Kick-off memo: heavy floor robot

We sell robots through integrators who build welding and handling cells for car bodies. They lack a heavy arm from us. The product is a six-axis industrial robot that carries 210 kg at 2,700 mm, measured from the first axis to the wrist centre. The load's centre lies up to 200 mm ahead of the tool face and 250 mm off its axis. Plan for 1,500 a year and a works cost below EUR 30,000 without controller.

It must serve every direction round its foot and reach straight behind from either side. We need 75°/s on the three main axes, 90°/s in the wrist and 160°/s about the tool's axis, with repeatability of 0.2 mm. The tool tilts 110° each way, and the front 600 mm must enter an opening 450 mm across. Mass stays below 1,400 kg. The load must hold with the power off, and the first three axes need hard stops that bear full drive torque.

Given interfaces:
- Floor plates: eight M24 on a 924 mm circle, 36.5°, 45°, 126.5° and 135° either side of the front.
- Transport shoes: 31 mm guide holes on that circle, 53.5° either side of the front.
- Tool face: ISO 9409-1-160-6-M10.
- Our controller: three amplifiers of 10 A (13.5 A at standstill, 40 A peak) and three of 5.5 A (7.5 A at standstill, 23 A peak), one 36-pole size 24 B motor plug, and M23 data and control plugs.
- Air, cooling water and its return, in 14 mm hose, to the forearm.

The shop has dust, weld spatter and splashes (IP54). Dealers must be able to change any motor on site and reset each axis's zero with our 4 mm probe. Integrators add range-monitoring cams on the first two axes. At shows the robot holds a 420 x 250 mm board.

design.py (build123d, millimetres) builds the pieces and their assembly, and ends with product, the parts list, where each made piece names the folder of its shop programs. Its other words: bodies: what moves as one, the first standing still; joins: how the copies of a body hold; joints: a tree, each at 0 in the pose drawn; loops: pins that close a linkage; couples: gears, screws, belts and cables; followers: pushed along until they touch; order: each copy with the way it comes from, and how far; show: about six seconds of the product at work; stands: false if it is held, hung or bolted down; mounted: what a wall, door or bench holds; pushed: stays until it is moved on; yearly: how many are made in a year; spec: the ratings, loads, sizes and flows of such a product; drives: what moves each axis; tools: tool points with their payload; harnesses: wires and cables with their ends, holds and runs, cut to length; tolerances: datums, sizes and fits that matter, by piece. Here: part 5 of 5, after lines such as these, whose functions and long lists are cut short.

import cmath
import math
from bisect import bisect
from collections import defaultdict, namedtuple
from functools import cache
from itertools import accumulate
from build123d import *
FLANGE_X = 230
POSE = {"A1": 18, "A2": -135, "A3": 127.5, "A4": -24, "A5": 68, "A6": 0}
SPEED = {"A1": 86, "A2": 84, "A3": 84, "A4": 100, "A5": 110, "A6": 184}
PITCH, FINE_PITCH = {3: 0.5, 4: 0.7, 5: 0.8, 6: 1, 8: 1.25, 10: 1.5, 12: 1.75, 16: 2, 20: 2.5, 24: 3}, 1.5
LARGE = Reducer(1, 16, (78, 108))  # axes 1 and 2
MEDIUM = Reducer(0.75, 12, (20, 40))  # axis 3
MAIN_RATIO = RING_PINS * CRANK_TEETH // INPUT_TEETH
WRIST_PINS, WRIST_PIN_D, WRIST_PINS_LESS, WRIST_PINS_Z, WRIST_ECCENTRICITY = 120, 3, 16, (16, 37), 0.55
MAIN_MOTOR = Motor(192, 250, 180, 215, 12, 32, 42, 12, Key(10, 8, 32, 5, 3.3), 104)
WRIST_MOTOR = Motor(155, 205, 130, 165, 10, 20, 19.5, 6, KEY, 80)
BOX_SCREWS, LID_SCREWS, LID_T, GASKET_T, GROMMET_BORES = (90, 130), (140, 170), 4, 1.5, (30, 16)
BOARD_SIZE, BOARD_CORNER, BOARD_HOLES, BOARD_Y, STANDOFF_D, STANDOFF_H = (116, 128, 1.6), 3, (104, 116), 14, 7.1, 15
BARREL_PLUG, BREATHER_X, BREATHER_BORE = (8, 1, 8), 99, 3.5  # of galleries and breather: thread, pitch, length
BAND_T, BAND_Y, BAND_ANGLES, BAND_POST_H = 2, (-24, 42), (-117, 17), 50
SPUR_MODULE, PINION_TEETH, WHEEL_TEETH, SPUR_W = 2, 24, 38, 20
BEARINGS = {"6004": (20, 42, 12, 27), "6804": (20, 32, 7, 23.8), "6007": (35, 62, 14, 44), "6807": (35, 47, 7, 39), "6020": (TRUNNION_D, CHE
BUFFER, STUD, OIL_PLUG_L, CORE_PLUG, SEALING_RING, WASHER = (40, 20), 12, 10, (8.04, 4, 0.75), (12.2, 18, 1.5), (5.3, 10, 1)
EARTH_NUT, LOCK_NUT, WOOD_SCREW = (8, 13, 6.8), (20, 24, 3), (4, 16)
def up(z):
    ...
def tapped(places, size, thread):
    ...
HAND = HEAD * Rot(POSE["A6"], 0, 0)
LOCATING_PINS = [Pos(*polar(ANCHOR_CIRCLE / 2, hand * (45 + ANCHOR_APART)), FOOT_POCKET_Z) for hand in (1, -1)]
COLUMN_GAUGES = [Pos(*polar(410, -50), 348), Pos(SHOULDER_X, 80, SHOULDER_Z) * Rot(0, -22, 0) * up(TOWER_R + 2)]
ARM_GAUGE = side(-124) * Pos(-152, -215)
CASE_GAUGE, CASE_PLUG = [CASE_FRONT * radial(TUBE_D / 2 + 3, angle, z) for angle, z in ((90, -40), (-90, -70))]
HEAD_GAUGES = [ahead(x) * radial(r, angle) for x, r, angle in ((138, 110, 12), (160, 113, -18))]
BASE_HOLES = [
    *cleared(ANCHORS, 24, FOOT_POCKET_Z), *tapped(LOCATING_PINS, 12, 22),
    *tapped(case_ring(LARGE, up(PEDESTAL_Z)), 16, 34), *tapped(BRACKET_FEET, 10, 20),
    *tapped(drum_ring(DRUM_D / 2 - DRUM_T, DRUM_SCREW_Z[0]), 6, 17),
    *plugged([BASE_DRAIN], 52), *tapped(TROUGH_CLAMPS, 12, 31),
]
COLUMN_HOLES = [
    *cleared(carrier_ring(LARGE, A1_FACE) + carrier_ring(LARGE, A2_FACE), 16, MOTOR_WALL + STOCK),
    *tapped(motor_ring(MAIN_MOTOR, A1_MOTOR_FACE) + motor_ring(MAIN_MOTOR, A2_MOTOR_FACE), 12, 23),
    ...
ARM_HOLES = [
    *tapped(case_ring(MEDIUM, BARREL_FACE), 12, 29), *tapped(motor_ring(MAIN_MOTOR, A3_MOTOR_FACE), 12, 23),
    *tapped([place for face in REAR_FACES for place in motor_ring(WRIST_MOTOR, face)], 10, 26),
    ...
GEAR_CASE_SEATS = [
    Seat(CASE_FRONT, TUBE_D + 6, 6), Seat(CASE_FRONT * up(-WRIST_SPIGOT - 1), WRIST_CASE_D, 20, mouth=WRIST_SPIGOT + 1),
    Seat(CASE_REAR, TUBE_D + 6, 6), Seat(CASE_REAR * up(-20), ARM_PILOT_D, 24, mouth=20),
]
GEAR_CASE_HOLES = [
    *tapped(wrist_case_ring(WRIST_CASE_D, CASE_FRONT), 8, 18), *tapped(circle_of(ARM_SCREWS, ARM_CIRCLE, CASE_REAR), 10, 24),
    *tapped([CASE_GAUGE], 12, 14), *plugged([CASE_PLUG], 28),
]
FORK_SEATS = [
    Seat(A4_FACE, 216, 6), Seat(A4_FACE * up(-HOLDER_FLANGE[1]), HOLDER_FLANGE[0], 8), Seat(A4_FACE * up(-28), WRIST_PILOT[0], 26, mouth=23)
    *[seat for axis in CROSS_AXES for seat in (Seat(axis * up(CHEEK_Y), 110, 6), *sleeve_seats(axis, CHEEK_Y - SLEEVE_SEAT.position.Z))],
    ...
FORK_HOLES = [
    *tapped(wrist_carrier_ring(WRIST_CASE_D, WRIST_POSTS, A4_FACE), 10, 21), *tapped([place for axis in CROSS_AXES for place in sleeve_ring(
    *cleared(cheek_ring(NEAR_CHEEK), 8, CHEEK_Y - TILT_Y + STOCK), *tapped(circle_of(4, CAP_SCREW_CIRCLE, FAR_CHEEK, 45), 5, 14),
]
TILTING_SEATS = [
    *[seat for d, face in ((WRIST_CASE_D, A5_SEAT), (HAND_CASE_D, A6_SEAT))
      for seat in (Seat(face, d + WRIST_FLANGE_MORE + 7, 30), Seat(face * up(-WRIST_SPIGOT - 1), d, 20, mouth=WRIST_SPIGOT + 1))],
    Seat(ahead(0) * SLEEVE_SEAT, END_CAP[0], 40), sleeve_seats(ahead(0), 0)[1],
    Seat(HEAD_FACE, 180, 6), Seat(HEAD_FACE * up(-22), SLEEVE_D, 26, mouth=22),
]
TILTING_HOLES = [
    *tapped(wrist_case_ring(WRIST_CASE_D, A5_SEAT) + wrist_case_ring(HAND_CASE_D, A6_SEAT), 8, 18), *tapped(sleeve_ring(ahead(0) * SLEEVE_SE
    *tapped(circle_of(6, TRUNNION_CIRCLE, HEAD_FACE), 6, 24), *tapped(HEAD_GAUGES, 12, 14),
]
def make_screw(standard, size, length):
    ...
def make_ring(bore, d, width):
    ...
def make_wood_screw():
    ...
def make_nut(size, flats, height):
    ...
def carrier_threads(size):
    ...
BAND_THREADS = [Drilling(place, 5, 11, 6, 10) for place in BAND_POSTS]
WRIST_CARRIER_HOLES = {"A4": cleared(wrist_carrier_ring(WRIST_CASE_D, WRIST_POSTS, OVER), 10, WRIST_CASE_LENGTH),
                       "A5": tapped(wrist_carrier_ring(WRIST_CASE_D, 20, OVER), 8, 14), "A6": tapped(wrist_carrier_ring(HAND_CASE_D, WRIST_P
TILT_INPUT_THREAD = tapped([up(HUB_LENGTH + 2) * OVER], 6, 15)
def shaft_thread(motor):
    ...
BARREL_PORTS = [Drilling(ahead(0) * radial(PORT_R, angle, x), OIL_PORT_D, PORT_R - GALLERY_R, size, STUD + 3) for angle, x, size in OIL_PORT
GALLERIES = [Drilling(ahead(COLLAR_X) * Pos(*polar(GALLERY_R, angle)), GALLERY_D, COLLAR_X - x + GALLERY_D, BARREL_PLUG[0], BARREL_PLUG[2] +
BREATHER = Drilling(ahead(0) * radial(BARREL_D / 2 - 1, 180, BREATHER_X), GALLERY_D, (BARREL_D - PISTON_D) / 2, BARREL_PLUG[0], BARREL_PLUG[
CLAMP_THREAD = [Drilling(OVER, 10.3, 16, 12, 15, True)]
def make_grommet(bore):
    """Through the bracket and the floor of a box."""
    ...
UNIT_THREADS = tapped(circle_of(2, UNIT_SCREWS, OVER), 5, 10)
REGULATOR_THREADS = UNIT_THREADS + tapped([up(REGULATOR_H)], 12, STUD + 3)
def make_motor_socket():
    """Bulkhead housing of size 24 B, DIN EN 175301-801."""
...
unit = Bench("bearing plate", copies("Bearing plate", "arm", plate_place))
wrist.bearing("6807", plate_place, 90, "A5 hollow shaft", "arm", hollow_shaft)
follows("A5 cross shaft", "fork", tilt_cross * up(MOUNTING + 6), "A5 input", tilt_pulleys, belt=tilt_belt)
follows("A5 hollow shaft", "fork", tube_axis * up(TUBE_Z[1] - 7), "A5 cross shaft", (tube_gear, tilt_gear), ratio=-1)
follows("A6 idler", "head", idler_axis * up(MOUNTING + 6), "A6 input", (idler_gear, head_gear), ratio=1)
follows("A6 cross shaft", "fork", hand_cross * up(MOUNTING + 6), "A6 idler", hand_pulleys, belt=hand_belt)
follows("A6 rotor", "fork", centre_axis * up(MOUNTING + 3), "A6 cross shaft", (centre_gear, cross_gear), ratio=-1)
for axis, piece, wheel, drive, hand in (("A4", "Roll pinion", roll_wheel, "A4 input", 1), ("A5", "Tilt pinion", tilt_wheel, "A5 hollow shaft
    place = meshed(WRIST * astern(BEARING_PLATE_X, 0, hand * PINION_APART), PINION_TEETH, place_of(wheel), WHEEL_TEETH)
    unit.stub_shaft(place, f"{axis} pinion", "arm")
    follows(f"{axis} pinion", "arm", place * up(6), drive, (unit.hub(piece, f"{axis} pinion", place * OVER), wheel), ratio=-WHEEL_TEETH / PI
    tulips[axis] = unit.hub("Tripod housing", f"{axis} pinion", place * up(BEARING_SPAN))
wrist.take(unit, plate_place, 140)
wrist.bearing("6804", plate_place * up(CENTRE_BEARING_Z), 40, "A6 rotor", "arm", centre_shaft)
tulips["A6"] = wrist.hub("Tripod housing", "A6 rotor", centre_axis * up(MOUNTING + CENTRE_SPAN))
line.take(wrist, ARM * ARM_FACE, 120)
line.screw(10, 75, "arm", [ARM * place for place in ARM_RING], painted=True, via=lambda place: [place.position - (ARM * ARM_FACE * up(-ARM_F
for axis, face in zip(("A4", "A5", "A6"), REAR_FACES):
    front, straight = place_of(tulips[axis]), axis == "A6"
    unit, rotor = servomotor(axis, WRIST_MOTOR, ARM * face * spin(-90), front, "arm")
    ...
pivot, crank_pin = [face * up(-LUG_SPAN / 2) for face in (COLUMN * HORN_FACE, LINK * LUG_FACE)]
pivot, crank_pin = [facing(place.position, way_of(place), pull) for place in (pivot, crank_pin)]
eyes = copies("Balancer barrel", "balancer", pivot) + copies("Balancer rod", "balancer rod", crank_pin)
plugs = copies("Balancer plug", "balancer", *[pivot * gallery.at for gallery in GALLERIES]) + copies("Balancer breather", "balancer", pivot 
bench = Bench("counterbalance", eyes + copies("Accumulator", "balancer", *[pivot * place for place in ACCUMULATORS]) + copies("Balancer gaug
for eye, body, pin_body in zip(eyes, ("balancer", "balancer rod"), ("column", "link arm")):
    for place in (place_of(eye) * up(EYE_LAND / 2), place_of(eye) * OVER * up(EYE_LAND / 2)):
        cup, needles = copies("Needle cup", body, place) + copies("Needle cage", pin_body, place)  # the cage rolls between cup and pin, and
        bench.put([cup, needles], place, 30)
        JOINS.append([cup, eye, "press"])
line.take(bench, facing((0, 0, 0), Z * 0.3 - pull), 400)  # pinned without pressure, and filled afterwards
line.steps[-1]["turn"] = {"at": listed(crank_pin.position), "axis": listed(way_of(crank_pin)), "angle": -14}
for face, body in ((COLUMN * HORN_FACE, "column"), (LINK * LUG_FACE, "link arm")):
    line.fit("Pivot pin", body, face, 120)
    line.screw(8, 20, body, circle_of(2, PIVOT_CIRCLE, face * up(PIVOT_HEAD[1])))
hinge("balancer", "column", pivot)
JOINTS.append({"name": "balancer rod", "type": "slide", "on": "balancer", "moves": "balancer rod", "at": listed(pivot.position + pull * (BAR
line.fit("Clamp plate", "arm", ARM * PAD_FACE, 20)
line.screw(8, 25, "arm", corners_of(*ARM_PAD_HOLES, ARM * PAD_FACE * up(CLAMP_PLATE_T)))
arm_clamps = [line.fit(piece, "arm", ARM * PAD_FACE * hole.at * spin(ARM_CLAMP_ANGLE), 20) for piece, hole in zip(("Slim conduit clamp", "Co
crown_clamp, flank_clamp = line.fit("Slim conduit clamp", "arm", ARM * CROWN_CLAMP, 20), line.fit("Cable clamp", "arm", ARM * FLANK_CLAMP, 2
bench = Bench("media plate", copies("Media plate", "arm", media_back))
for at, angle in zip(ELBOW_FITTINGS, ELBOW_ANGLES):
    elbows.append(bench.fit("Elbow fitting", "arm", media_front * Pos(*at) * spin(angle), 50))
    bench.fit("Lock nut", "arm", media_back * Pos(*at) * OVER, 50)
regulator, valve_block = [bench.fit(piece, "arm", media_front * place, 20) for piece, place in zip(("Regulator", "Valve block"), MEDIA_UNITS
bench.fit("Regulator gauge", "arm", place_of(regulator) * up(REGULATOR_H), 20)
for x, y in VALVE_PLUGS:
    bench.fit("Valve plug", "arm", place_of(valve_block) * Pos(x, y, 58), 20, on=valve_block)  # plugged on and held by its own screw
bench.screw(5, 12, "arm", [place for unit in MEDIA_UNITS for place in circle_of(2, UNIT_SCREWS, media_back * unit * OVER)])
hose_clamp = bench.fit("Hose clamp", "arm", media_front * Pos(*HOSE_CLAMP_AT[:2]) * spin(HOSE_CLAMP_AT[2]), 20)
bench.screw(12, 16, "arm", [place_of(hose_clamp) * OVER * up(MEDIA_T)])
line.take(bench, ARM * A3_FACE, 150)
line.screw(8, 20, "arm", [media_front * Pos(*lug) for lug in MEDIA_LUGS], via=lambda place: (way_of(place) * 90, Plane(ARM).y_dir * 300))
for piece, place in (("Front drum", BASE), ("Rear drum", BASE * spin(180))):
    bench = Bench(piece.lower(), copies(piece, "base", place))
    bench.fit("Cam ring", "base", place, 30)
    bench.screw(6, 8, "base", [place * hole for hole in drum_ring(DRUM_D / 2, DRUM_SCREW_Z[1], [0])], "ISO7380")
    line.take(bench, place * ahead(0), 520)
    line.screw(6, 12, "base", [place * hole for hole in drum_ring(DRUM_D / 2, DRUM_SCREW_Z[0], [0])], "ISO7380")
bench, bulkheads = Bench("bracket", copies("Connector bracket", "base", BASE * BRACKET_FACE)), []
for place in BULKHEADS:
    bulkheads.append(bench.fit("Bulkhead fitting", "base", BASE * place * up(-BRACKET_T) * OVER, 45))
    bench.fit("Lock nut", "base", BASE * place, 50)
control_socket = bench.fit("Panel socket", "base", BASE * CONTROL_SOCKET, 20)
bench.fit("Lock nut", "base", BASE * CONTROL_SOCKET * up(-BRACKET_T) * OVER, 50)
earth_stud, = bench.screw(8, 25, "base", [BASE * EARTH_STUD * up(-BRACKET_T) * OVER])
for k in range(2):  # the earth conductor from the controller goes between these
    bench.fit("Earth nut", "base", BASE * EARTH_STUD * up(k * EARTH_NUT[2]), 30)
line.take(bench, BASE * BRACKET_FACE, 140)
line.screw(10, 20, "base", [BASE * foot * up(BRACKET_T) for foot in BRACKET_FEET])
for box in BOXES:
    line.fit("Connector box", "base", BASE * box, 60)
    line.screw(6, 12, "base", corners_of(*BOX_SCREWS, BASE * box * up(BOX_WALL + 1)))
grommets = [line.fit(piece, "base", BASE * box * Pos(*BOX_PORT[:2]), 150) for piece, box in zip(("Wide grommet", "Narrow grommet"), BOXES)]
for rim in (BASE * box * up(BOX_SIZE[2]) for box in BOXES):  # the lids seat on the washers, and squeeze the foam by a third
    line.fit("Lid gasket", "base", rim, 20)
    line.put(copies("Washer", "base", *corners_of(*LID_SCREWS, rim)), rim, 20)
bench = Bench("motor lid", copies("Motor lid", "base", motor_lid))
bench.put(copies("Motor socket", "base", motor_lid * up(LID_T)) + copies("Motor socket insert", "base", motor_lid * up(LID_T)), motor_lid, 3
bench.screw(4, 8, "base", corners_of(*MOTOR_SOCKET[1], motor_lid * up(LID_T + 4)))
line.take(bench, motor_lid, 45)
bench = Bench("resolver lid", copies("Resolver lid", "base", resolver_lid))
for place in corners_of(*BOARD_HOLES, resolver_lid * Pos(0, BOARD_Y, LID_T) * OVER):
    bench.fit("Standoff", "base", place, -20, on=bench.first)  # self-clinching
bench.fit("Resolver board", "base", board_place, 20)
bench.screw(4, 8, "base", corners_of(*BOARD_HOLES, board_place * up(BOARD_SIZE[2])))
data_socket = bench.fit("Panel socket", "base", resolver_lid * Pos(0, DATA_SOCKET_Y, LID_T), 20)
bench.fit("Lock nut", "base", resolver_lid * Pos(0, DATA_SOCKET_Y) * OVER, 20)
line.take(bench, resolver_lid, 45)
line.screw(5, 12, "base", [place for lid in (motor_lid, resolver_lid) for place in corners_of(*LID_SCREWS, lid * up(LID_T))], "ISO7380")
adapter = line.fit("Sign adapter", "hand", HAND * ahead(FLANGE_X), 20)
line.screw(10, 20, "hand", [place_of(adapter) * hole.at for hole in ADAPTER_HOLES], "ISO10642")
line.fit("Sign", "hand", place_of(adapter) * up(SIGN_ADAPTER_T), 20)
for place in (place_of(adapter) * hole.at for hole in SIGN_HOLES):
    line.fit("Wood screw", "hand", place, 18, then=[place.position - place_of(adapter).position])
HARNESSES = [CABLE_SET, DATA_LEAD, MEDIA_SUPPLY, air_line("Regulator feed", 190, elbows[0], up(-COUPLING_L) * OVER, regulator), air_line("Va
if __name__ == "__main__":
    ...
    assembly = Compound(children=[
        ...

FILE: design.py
        *[at * make_nut(*EARTH_NUT) for at in PLACES["Earth nut"]],  # Earth nut
        *[at * make_connector_box() for at in PLACES["Connector box"]],  # Connector box
        *[at * make_grommet(GROMMET_BORES[0]) for at in PLACES["Wide grommet"]],  # Wide grommet
        *[at * make_grommet(GROMMET_BORES[1]) for at in PLACES["Narrow grommet"]],  # Narrow grommet
        *[at * make_lid_gasket() for at in PLACES["Lid gasket"]],  # Lid gasket
        *[at * make_ring(*WASHER) for at in PLACES["Washer"]],  # Washer
        *[at * make_motor_lid() for at in PLACES["Motor lid"]],  # Motor lid
        *[at * make_motor_socket() for at in PLACES["Motor socket"]],  # Motor socket
        *[at * make_motor_socket_insert() for at in PLACES["Motor socket insert"]],  # Motor socket insert
        *[at * make_resolver_lid() for at in PLACES["Resolver lid"]],  # Resolver lid
        *[at * make_ring(4, STANDOFF_D, STANDOFF_H) for at in PLACES["Standoff"]],  # Standoff
        *[at * make_resolver_board() for at in PLACES["Resolver board"]],  # Resolver board
        *[at * make_sign_adapter() for at in PLACES["Sign adapter"]],  # Sign adapter
        *[at * make_sign() for at in PLACES["Sign"]],  # Sign
        *[at * make_wood_screw() for at in PLACES["Wood screw"]],  # Wood screw
        *[at * make_screw("ISO4762", 16, 60) for at in PLACES["Cap screw M16x60"]],  # Cap screw M16x60
        *[at * make_screw("ISO4762", 16, 30) for at in PLACES["Cap screw M16x30"]],  # Cap screw M16x30
        *[at * make_screw("ISO4762", 12, 150) for at in PLACES["Cap screw M12x150"]],  # Cap screw M12x150
        *[at * make_screw("ISO4762", 12, 35) for at in PLACES["Cap screw M12x35"]],  # Cap screw M12x35
        *[at * make_screw("ISO10642", 12, 35) for at in PLACES["Countersunk screw M12x35"]],  # Countersunk screw M12x35
        *[at * make_screw("ISO4762", 12, 40) for at in PLACES["Painted screw M12x40"]],  # Painted screw M12x40
        *[at * make_screw("ISO4762", 8, 12) for at in PLACES["Cap screw M8x12"]],  # Cap screw M8x12
        *[at * make_screw("ISO4762", 16, 60) for at in PLACES["Painted screw M16x60"]],  # Painted screw M16x60
        *[at * make_screw("ISO10642", 6, 20) for at in PLACES["Countersunk screw M6x20"]],  # Countersunk screw M6x20
        *[at * make_screw("ISO4762", 12, 45) for at in PLACES["Painted screw M12x45"]],  # Painted screw M12x45
        *[at * make_screw("ISO10642", 6, 16) for at in PLACES["Countersunk screw M6x16"]],  # Countersunk screw M6x16
        *[at * make_screw("ISO10642", 5, 16) for at in PLACES["Countersunk screw M5x16"]],  # Countersunk screw M5x16
        *[at * make_screw("ISO4762", 8, 30) for at in PLACES["Painted screw M8x30"]],  # Painted screw M8x30
        *[at * make_screw("ISO4762", 8, 25) for at in PLACES["Cap screw M8x25"]],  # Cap screw M8x25
        *[at * make_screw("ISO4762", 6, 60) for at in PLACES["Cap screw M6x60"]],  # Cap screw M6x60
        *[at * make_screw("ISO10642", 6, 60) for at in PLACES["Countersunk screw M6x60"]],  # Countersunk screw M6x60
        *[at * make_screw("ISO4762", 8, 60) for at in PLACES["Cap screw M8x60"]],  # Cap screw M8x60
        *[at * make_screw("ISO10642", 4, 10) for at in PLACES["Countersunk screw M4x10"]],  # Countersunk screw M4x10
        *[at * make_screw("ISO10642", 5, 25) for at in PLACES["Countersunk screw M5x25"]],  # Countersunk screw M5x25
        *[at * make_screw("ISO4762", 10, 80) for at in PLACES["Cap screw M10x80"]],  # Cap screw M10x80
        *[at * make_screw("ISO4762", 10, 75) for at in PLACES["Painted screw M10x75"]],  # Painted screw M10x75
        *[at * make_screw("ISO4762", 10, 35) for at in PLACES["Cap screw M10x35"]],  # Cap screw M10x35
        *[at * make_screw("ISO4762", 8, 20) for at in PLACES["Cap screw M8x20"]],  # Cap screw M8x20
        *[at * make_screw("ISO4762", 5, 12) for at in PLACES["Cap screw M5x12"]],  # Cap screw M5x12
        *[at * make_screw("ISO4762", 12, 16) for at in PLACES["Cap screw M12x16"]],  # Cap screw M12x16
        *[at * make_screw("ISO7380", 6, 8) for at in PLACES["Button screw M6x8"]],  # Button screw M6x8
        *[at * make_screw("ISO7380", 6, 12) for at in PLACES["Button screw M6x12"]],  # Button screw M6x12
        *[at * make_screw("ISO4762", 10, 20) for at in PLACES["Cap screw M10x20"]],  # Cap screw M10x20
        *[at * make_screw("ISO4762", 6, 12) for at in PLACES["Cap screw M6x12"]],  # Cap screw M6x12
        *[at * make_screw("ISO4762", 4, 8) for at in PLACES["Cap screw M4x8"]],  # Cap screw M4x8
        *[at * make_screw("ISO7380", 5, 12) for at in PLACES["Button screw M5x12"]],  # Button screw M5x12
        *[at * make_screw("ISO10642", 10, 20) for at in PLACES["Countersunk screw M10x20"]],  # Countersunk screw M10x20
    ])


def made(name, material, finish, **more):
    return {name: {"folder": name.lower().replace(" ", "_"), "material": material, "finish": finish, **more}}


def bought(name, title, material=None, finish=None, grams=None, **more):
    return {name: {"bought": title} | ({"material": material, "finish": finish, "grams": grams} if material else {}) | more}


def unit_of(name, title, **parts):
    """The pieces of one bought unit: part=(material, finish, grams, threads)."""
    return {f"{name} {part.replace('O_', 'O-').replace('_', ' ')}": {"bought": title, **dict(zip(("material", "finish", "grams", "threads"), facts))} for part, facts in parts.items()}


def female(holes, pitch=None):
    return [{"male": False, "d": hole.tap, "pitch": pitch or PITCH[hole.tap], "from": listed(hole.at.position), "to": listed((hole.at * up(-hole.thread)).position)} for hole in holes]


def male(d, length, pitch=None):
    return [{"male": True, "d": d, "pitch": pitch or PITCH[d], "from": [0, 0, 0], "to": [0, 0, -length]}]


ORANGE, BLACK, STEEL, DARK_STEEL, RUBBER = "#f0731e paint", "black paint", "bright steel", "blackened steel", "black rubber"
IRON, CAST_ALLOY, ALLOY, GEAR_STEEL, SHAFT_STEEL, BEARING_STEEL = "ductile iron", "aluminium A356", "aluminium 6061-T6", "case-hardening steel 16MnCr5", "alloy steel 42CrMo4", "bearing steel 100Cr6"
PLATE_STEEL, SHEET_STEEL, BAR_STEEL, SECTION, SHEET_ALLOY = "mild steel S235", "steel DC01", "steel C45", "aluminium 6063-T6", "aluminium 5052-H32"


def main_reducer_pieces(name, size, title):
    k = size.scale ** 3
    return unit_of(name, title, case=(IRON, ORANGE, round(26000 * k), female(BAND_THREADS) * (size == LARGE)), carrier=(IRON, STEEL, round(42000 * k), female(carrier_threads(size))),
                   disc=(BEARING_STEEL, STEEL, round(12000 * k)), crank=(GEAR_STEEL, DARK_STEEL, round(3500 * k)), bearing_inner=(BEARING_STEEL, STEEL, round(2000 * k)),
                   bearing_outer=(BEARING_STEEL, STEEL, round(2000 * k)), seal=("rubber FKM", RUBBER, round(400 * k)),
                   O_ring=("rubber NBR", RUBBER, round(18 * size.scale)), face_ring=("rubber NBR", RUBBER, round(11 * size.scale)))


def wrist_reducer_pieces(axis, title, case, carrier, disc_grams, shaft):
    return unit_of(f"{axis} reducer", title, case=(SHAFT_STEEL, ORANGE, case), carrier=(SHAFT_STEEL, DARK_STEEL, carrier, female(h for h in WRIST_CARRIER_HOLES[axis] if h.tap)),
                   disc=(BEARING_STEEL, STEEL, disc_grams), shaft=(GEAR_STEEL, STEEL, shaft, female(TILT_INPUT_THREAD) * (axis == "A5")), rollers=(BEARING_STEEL, STEEL, 420))


def motor_pieces(name, motor, title, housing, stator, rotor, brake, bearing):
    return unit_of(name, title, housing=("aluminium", BLACK, housing), stator=("copper", "copper", stator), rotor=("steel", STEEL, rotor, female(shaft_thread(motor))),
                   brake=("steel", "zinc steel", brake), resolver=("steel", DARK_STEEL, 250), bearing=(BEARING_STEEL, STEEL, bearing))


def bearing_pieces(number, grams=0):
    if not grams:
        return {f"Bearing {number} {ring}": {"bought": f"BEARING {number}"} for ring in ("inner", "outer")}
    return unit_of(f"Bearing {number}", "deep groove ball bearing {}-2RS, {} x {} x {}".format(number, *BEARINGS[number]), inner=(BEARING_STEEL, STEEL, 0.3 * grams), outer=(BEARING_STEEL, STEEL, 0.7 * grams))


# Filled to 150 bar with the link arm upright, it pulls 17 kN there and 26 kN at 227 bar with the link arm level.
BALANCER = "hydropneumatic counterbalance cylinder 50/32, stroke 365, with two diaphragm accumulators of 0.75 l, 330 bar"
PLUG_THREAD = male(BARREL_PLUG[0], BARREL_PLUG[2], BARREL_PLUG[1])
NEEDLES = "needle bush 40 x 47 x 20, sealed"
MOTOR_CONNECTOR = "heavy-duty socket size 24 B with six 6-pole contact modules, 16 A 830 V"
AIR_UNIT, VALVES = "air pressure regulator G1/4 with gauge 50, 0 to 10 bar", "valve block with two 5/2 solenoid valves, 24 V 3 W, M12 socket"
PIECES = {
    **made("Base frame", IRON, ORANGE), **made("Column", IRON, ORANGE), **made("Link arm", IRON, ORANGE),
    **made("Arm", CAST_ALLOY, ORANGE), **made("Gear case", CAST_ALLOY, ORANGE), **made("Fork", CAST_ALLOY, ORANGE), **made("Tilting body", CAST_ALLOY, ORANGE),
    **made("Connector box", CAST_ALLOY, BLACK), **made("Near cap", ALLOY, ORANGE), **made("Far cap", ALLOY, ORANGE), **made("Bearing plate", ALLOY, ORANGE),
    **made("Main pinion", GEAR_STEEL, STEEL), **made("Elbow pinion", GEAR_STEEL, STEEL), **made("Roll pinion", GEAR_STEEL, STEEL), **made("Tilt pinion", GEAR_STEEL, STEEL),
    **made("Roll wheel", GEAR_STEEL, STEEL), **made("Tilt wheel", GEAR_STEEL, STEEL), **made("Pivot pin", GEAR_STEEL, STEEL),
    **made("Stub shaft", SHAFT_STEEL, STEEL), **made("Plug shaft", SHAFT_STEEL, STEEL), **made("Hollow shaft", SHAFT_STEEL, STEEL), **made("Centre shaft", SHAFT_STEEL, STEEL),
    **made("Bearing sleeve", BAR_STEEL, STEEL), **made("Trunnion", BAR_STEEL, STEEL), **made("Bearing holder", BAR_STEEL, STEEL), **made("End washer", BAR_STEEL, DARK_STEEL),
    **made("Tool flange", SHAFT_STEEL, DARK_STEEL), **made("Stop post", SHAFT_STEEL, DARK_STEEL),

    **made("Locating pin", BAR_STEEL, DARK_STEEL, threads=male(12, -PIN_PROFILE[0][1])), **made("Gauge cartridge", BAR_STEEL, ORANGE, threads=male(12, -CARTRIDGE[0])),
    **made("Buffer pillar", "structural steel S355", ORANGE), **made("Trailing ring", "structural steel S355", DARK_STEEL), **made("Front drum", SHEET_STEEL, BLACK), **made("Rear drum", SHEET_STEEL, BLACK),
    **made("Cam ring", SECTION, "aluminium"), **made("Cam rail", SECTION, "dark grey paint"), **made("Shoulder band", SHEET_STEEL, "dark grey paint"),
    **made("Connector bracket", PLATE_STEEL, BLACK), **made("Media plate", PLATE_STEEL, BLACK), **made("Clamp plate", PLATE_STEEL, BLACK), **made("Round cover", SHEET_ALLOY, BLACK),
    **made("Motor lid", SHEET_STEEL, BLACK), **made("Resolver lid", SHEET_STEEL, BLACK), **made("Lid gasket", "foam", RUBBER), **made("Resolver board", "FR4", "green plastic"),
    **made("Sign adapter", ALLOY, "aluminium"), **made("Sign", "MDF", "white paint"),  # the exhibitor's load, listed with the robot's own pieces
    **main_reducer_pieces("Main reducer", LARGE, "two-stage cycloidal reducer with main bearings, 208:1, 7,000 N m"),
    **main_reducer_pieces("Elbow reducer", MEDIUM, "two-stage cycloidal reducer with main bearings, 209:1, 4,900 N m"),
    **wrist_reducer_pieces("A4", "cycloidal reducer with hollow input and crossed rollers, 119:1, 1,700 N m", 3700, 6400, 1600, 950),
    **wrist_reducer_pieces("A5", "cycloidal reducer with socket input and crossed rollers, 120:1, 1,700 N m", 3700, 6800, 1600, 1300),
    **wrist_reducer_pieces("A6", "cycloidal reducer with socket input and crossed rollers, 119:1, 1,100 N m", 3300, 5200, 1200, 1600),
    **motor_pieces("Main motor", MAIN_MOTOR, "AC servomotor 4.9 kW, 27 N m at standstill, 3,000 rpm, with 24 V brake of 40 N m and resolver", 5200, 9000, 7500, 2000, 300),
    **motor_pieces("Wrist motor", WRIST_MOTOR, "AC servomotor 2.8 kW, 12 N m at standstill, 4,000 rpm, with 24 V brake of 12 N m and resolver", 3000, 4500, 3100, 1300, 130),
    **bearing_pieces("6004"), **bearing_pieces("6804"), **bearing_pieces("6007", 150), **bearing_pieces("6807", 30), **bearing_pieces("6020", 1250),
    **bought("Main input seal", "rotary shaft seal 50 x 72 x 8, type A, nbr", "rubber", RUBBER, 37.1),
    **bought("Elbow input seal", "rotary shaft seal 35 x 52 x 7, type A, nbr", "rubber", RUBBER, 17.9),
    **bought("End cap", "rubber-covered sealing end cap 90 x 7, nbr", "rubber", ORANGE, 75),
    **bought("Key", "parallel key DIN6885 A 6 x 6 x 14, steel C45", BAR_STEEL, STEEL, 3.59), **bought("Motor key", "parallel key DIN6885 A 10 x 8 x 32, steel C45", BAR_STEEL, STEEL, 18.75),
    **bought("Circlip", "retaining ring for a shaft of 50, 2 thick", "spring steel", DARK_STEEL, 9.8),
    **bought("Bore circlip", "retaining ring for a bore of 150, 4 thick", "spring steel", DARK_STEEL, 140),
    **bought("Oil plug", "taper screw plug DIN906 M16x1.5, steel, hexagon socket 8", PLATE_STEEL, "zinc steel", 12.3, threads=male(16, OIL_PLUG_L, FINE_PITCH)),
    **bought("Core plug", "cup plug DIN443 8, steel", SHEET_STEEL, ORANGE, 0.7), **bought("Sealing ring", "flat sealing ring 12 x 18 x 1.5, copper, for M12", "copper", "copper", 1.8),
    **bought("Washer", "ISO7089 M5"), **bought("Earth nut", "ISO4032 M8"), **bought("Wood screw", "WOOD {}x{}".format(*WOOD_SCREW)),
    **bought("Wide grommet", "split rubber grommet for a 44 mm hole, bore 30, 12 mm wall", "rubber", RUBBER, 22),
    **bought("Narrow grommet", "split rubber grommet for a 44 mm hole, bore 16, 12 mm wall", "rubber", RUBBER, 32),
    **bought("Small bevel gear", "mitre gear module 2.5, 22 teeth, hardened, bore 20 with keyway", GEAR_STEEL, DARK_STEEL, 190),
    **bought("Large bevel gear", "mitre gear module 2.5, 36 teeth, hardened, bore 20 with keyway", GEAR_STEEL, DARK_STEEL, 520),
    **bought("Hollow bevel gear", "mitre gear module 2.5, 36 teeth, hardened, long hub, bore 35 with keyway", GEAR_STEEL, DARK_STEEL, 930),
    **bought("Flanged pulley", "timing pulley HTD 8M, 28 teeth, 20 mm belt, bore 20, keyway", BAR_STEEL, DARK_STEEL, 630),
    **bought("Plain pulley", "timing pulley HTD 8M without flanges, 28 teeth, 20 mm belt, bore 20, keyway", BAR_STEEL, DARK_STEEL, 540),
    **bought("Belt", "toothed belt HTD 640-8M-20, endless, 80 teeth, high-power grade, length sorted to 0.1 for fixed centres", "rubber", RUBBER, 61, flexible=True),
    **bought("Tripod housing", "tripod joint housing 46, bore 20 with keyway", GEAR_STEEL, DARK_STEEL, 330),
    **bought("Joint shaft", "tubular drive shaft 22 x 2 x 729 with two tripod spiders", SHAFT_STEEL, STEEL, 900), **bought("Straight shaft", "tubular drive shaft 22 x 2 x 733 with two tripod spiders", SHAFT_STEEL, STEEL, 915),
    **unit_of("Balancer", BALANCER, barrel=("steel", BLACK, 20500, female(BARREL_PORTS) + female([*GALLERIES, BREATHER], BARREL_PLUG[1])), rod=("steel", "chrome", 5300),
              gauge=("brass", BLACK, 95, male(12, STUD)), plug=("steel", BLACK, 2.7, PLUG_THREAD), breather=("brass", "brass", 2.6, PLUG_THREAD)),
    **bought("Accumulator", BALANCER, "steel", BLACK, 4500, threads=male(20, STUD)),
    **bought("Needle cup", NEEDLES, "case-hardened sheet steel", STEEL, 28.05), **bought("Needle cage", NEEDLES, BEARING_STEEL, STEEL, 22.95),
    **bought("Buffer", "rubber stop buffer 40 x 20 with stud M8", "rubber", RUBBER, 55, threads=male(8, STUD)),
    **bought("Band post", "male-female hexagon spacer M6 x 50 + 8, steel", "steel", "zinc steel", 33, threads=male(6, 8) + female(tapped([up(BAND_POST_H)], 6, 12))),
    **bought("Conduit clamp", "hinged conduit clamp 48 on a post with stud M12", "PA6", "black plastic", 140, threads=male(12, STUD)),
    **bought("Tall conduit clamp", "hinged conduit clamp 48 on a long post with stud M12", "PA6", "black plastic", 420, threads=male(12, STUD)),
    **bought("Inner conduit clamp", "hinged conduit clamp 48 on a post tapped M12", "PA6", "black plastic", 120, threads=female(CLAMP_THREAD)),
    **bought("Slim conduit clamp", "hinged conduit clamp 39 on a post with stud M12", "PA6", "black plastic", 125, threads=male(12, STUD)),
    **bought("Cable clamp", "hinged cable clamp 18 on a post with stud M12", "PA6", "black plastic", 80, threads=male(12, STUD)),
    **bought("Hose clamp", "hinged hose bundle clamp 30 on a post tapped M12", "PA6", "black plastic", 100, threads=female(CLAMP_THREAD)),
    **bought("Elbow fitting", "bulkhead elbow M20x1.5 for hose 14 x 9, with coupling", "brass", "nickel", 190, threads=male(20, 16, FINE_PITCH)),
    **bought("Bulkhead fitting", "straight bulkhead M20x1.5 for hose 14 x 9, with coupling", "brass", "nickel", 130, threads=male(20, 16, FINE_PITCH)),
    **bought("Lock nut", "hex lock nut M20x1.5, 24 across flats, 3 high", "brass", "nickel", 5.3, threads=[{"male": False, "d": 20, "pitch": FINE_PITCH, "from": [0, 0, 0], "to": [0, 0, 3]}]),
    **bought("Regulator", AIR_UNIT, "aluminium", BLACK, 280, threads=female(REGULATOR_THREADS)), **bought("Regulator gauge", AIR_UNIT, "brass", "white paint", 95, threads=male(12, STUD)),
    **bought("Valve block", VALVES, "aluminium", BLACK, 520, threads=female(UNIT_THREADS)), **bought("Valve plug", VALVES, "PA6", "white plastic", 20),
    **bought("Motor socket", MOTOR_CONNECTOR, "aluminium", "grey paint", 150), **bought("Motor socket insert", MOTOR_CONNECTOR, "PC", "light grey plastic", 190),
    **bought("Panel socket", "M23 panel socket, 17 poles, thread M20x1.5", "brass", "nickel", 55, threads=male(20, 12, FINE_PITCH)), **bought("Standoff", "STANDOFF M4x15"),
    **{name: {"bought": "{} M{}x{}".format(*screw), "finish": ORANGE if "Painted" in name else DARK_STEEL} for name, screw in SCREWS.items()},
}
for name, holes, seats in (("Base frame", BASE_HOLES, LOCATING_PINS), ("Column", COLUMN_HOLES, COLUMN_GAUGES), ("Arm", ARM_HOLES, [ARM_GAUGE]),
                           ("Gear case", GEAR_CASE_HOLES, [CASE_GAUGE]), ("Tilting body", TILTING_HOLES, HEAD_GAUGES)):
    PIECES[name]["threads"] = female(hole for hole in holes if hole.at in seats)

# Ratios from motor to axis, and what the gearing passes on; the motors give 27 and 80 N m, at the wrist 12 and 37.
RATIO = {"A1": MAIN_RATIO, "A2": MAIN_RATIO, "A3": MAIN_RATIO + 1, "A4": (WRIST_PINS - 1) * WHEEL_TEETH / PINION_TEETH, "A5": WRIST_PINS * WHEEL_TEETH / PINION_TEETH, "A6": WRIST_PINS - 1}
TORQUE = {MAIN_MOTOR: (27, 80, 0.86), WRIST_MOTOR: (12, 37, 0.72)}
GEAR_PEAK = {"A1": 17500, "A2": 17500, "A3": 12250, "A4": 4250, "A5": 4250, "A6": 2750}  # what the reducers bear in starting and stopping


def drive(axis):
    motor, housing, rotor = MOTORS[axis]
    rated, peak, efficiency = TORQUE[motor]
    return {"joint": axis, "by": [housing, rotor], "rated": int(rated * efficiency * RATIO[axis]), "peak": min(int(peak * efficiency * RATIO[axis]), GEAR_PEAK[axis]), "speed": SPEED[axis], "brake": True}


def bands(seats, holes):
    """Centring bores are H7, and the screw holes round them lie true to these."""
    bores = [seat for seat in seats if seat.mouth]
    screws = [hole for hole in holes if not hole.flat and (not seats or any(way_of(hole.at).dot(way_of(bore.at)) > 0.999 for bore in bores))]
    return {"general": "ISO 2768-mK", "features": [*({"at": listed((bore.at * Pos(bore.d / 2, 0, bore.mouth / 2)).position), "size": "H7", "position": 0.1} for bore in bores),
                                                   *({"at": listed((hole.at * up(-hole.depth / 3)).position), "position": 0.2} for hole in screws)]}


def move(seconds, **axes):
    return {"move": {axis: angle - POSE[axis] for axis, angle in axes.items()}, "seconds": seconds}


product = {
    "name": "Six-axis industrial robot, 210 kg, 2,700 mm",
    "yearly": 1500,
    "pieces": PIECES,
    "bodies": dict(BODIES),
    "joins": JOINS,
    "joints": JOINTS,
    "couples": COUPLES,
    "loops": [{"between": ["balancer rod", "link arm"], "at": listed(crank_pin.position), "axis": listed(way_of(crank_pin))}],
    "followers": [{"joint": "trailing stop", "between": [trailing_ring, stop_dog], "pushed": True}],
    "drives": [drive("A1"), drive("A2"), drive("A3"), drive("A4"), drive("A5") | {"with": "A4"}, drive("A6") | {"with": "A4"}],  # the last turns with A5 as well
    "tools": [{"on": tool_flange, "at": listed((HAND * Pos(FLANGE_X, 0)).position), "payload_kg": 210}],
    "harnesses": HARNESSES,
    "order": GROUPS + line.steps,
    "show": [
        move(1.8, A1=80, A2=-62, A3=88, A4=0, A5=64, A6=90),
        move(2.0, A1=-25, A2=-95, A3=60, A4=90, A5=-58, A6=-90),
        move(1.0, A1=10, A2=-70, A3=70, A4=30, A5=0, A6=-30),
        move(1.4, **POSE),
    ],
    "tolerances": {"Gear case": bands(GEAR_CASE_SEATS, GEAR_CASE_HOLES), "Fork": bands(FORK_SEATS, FORK_HOLES), "Tilting body": bands(TILTING_SEATS, TILTING_HOLES),
                   "Bearing plate": bands(PLATE_SEATS, PLATE_HOLES), "Trunnion": bands([], TRUNNION_HOLES)},
    "stands": False,
    "mounted": [line.first],  # by eight M24 of the foundation
    "spec": {"grams": 1267000},
}
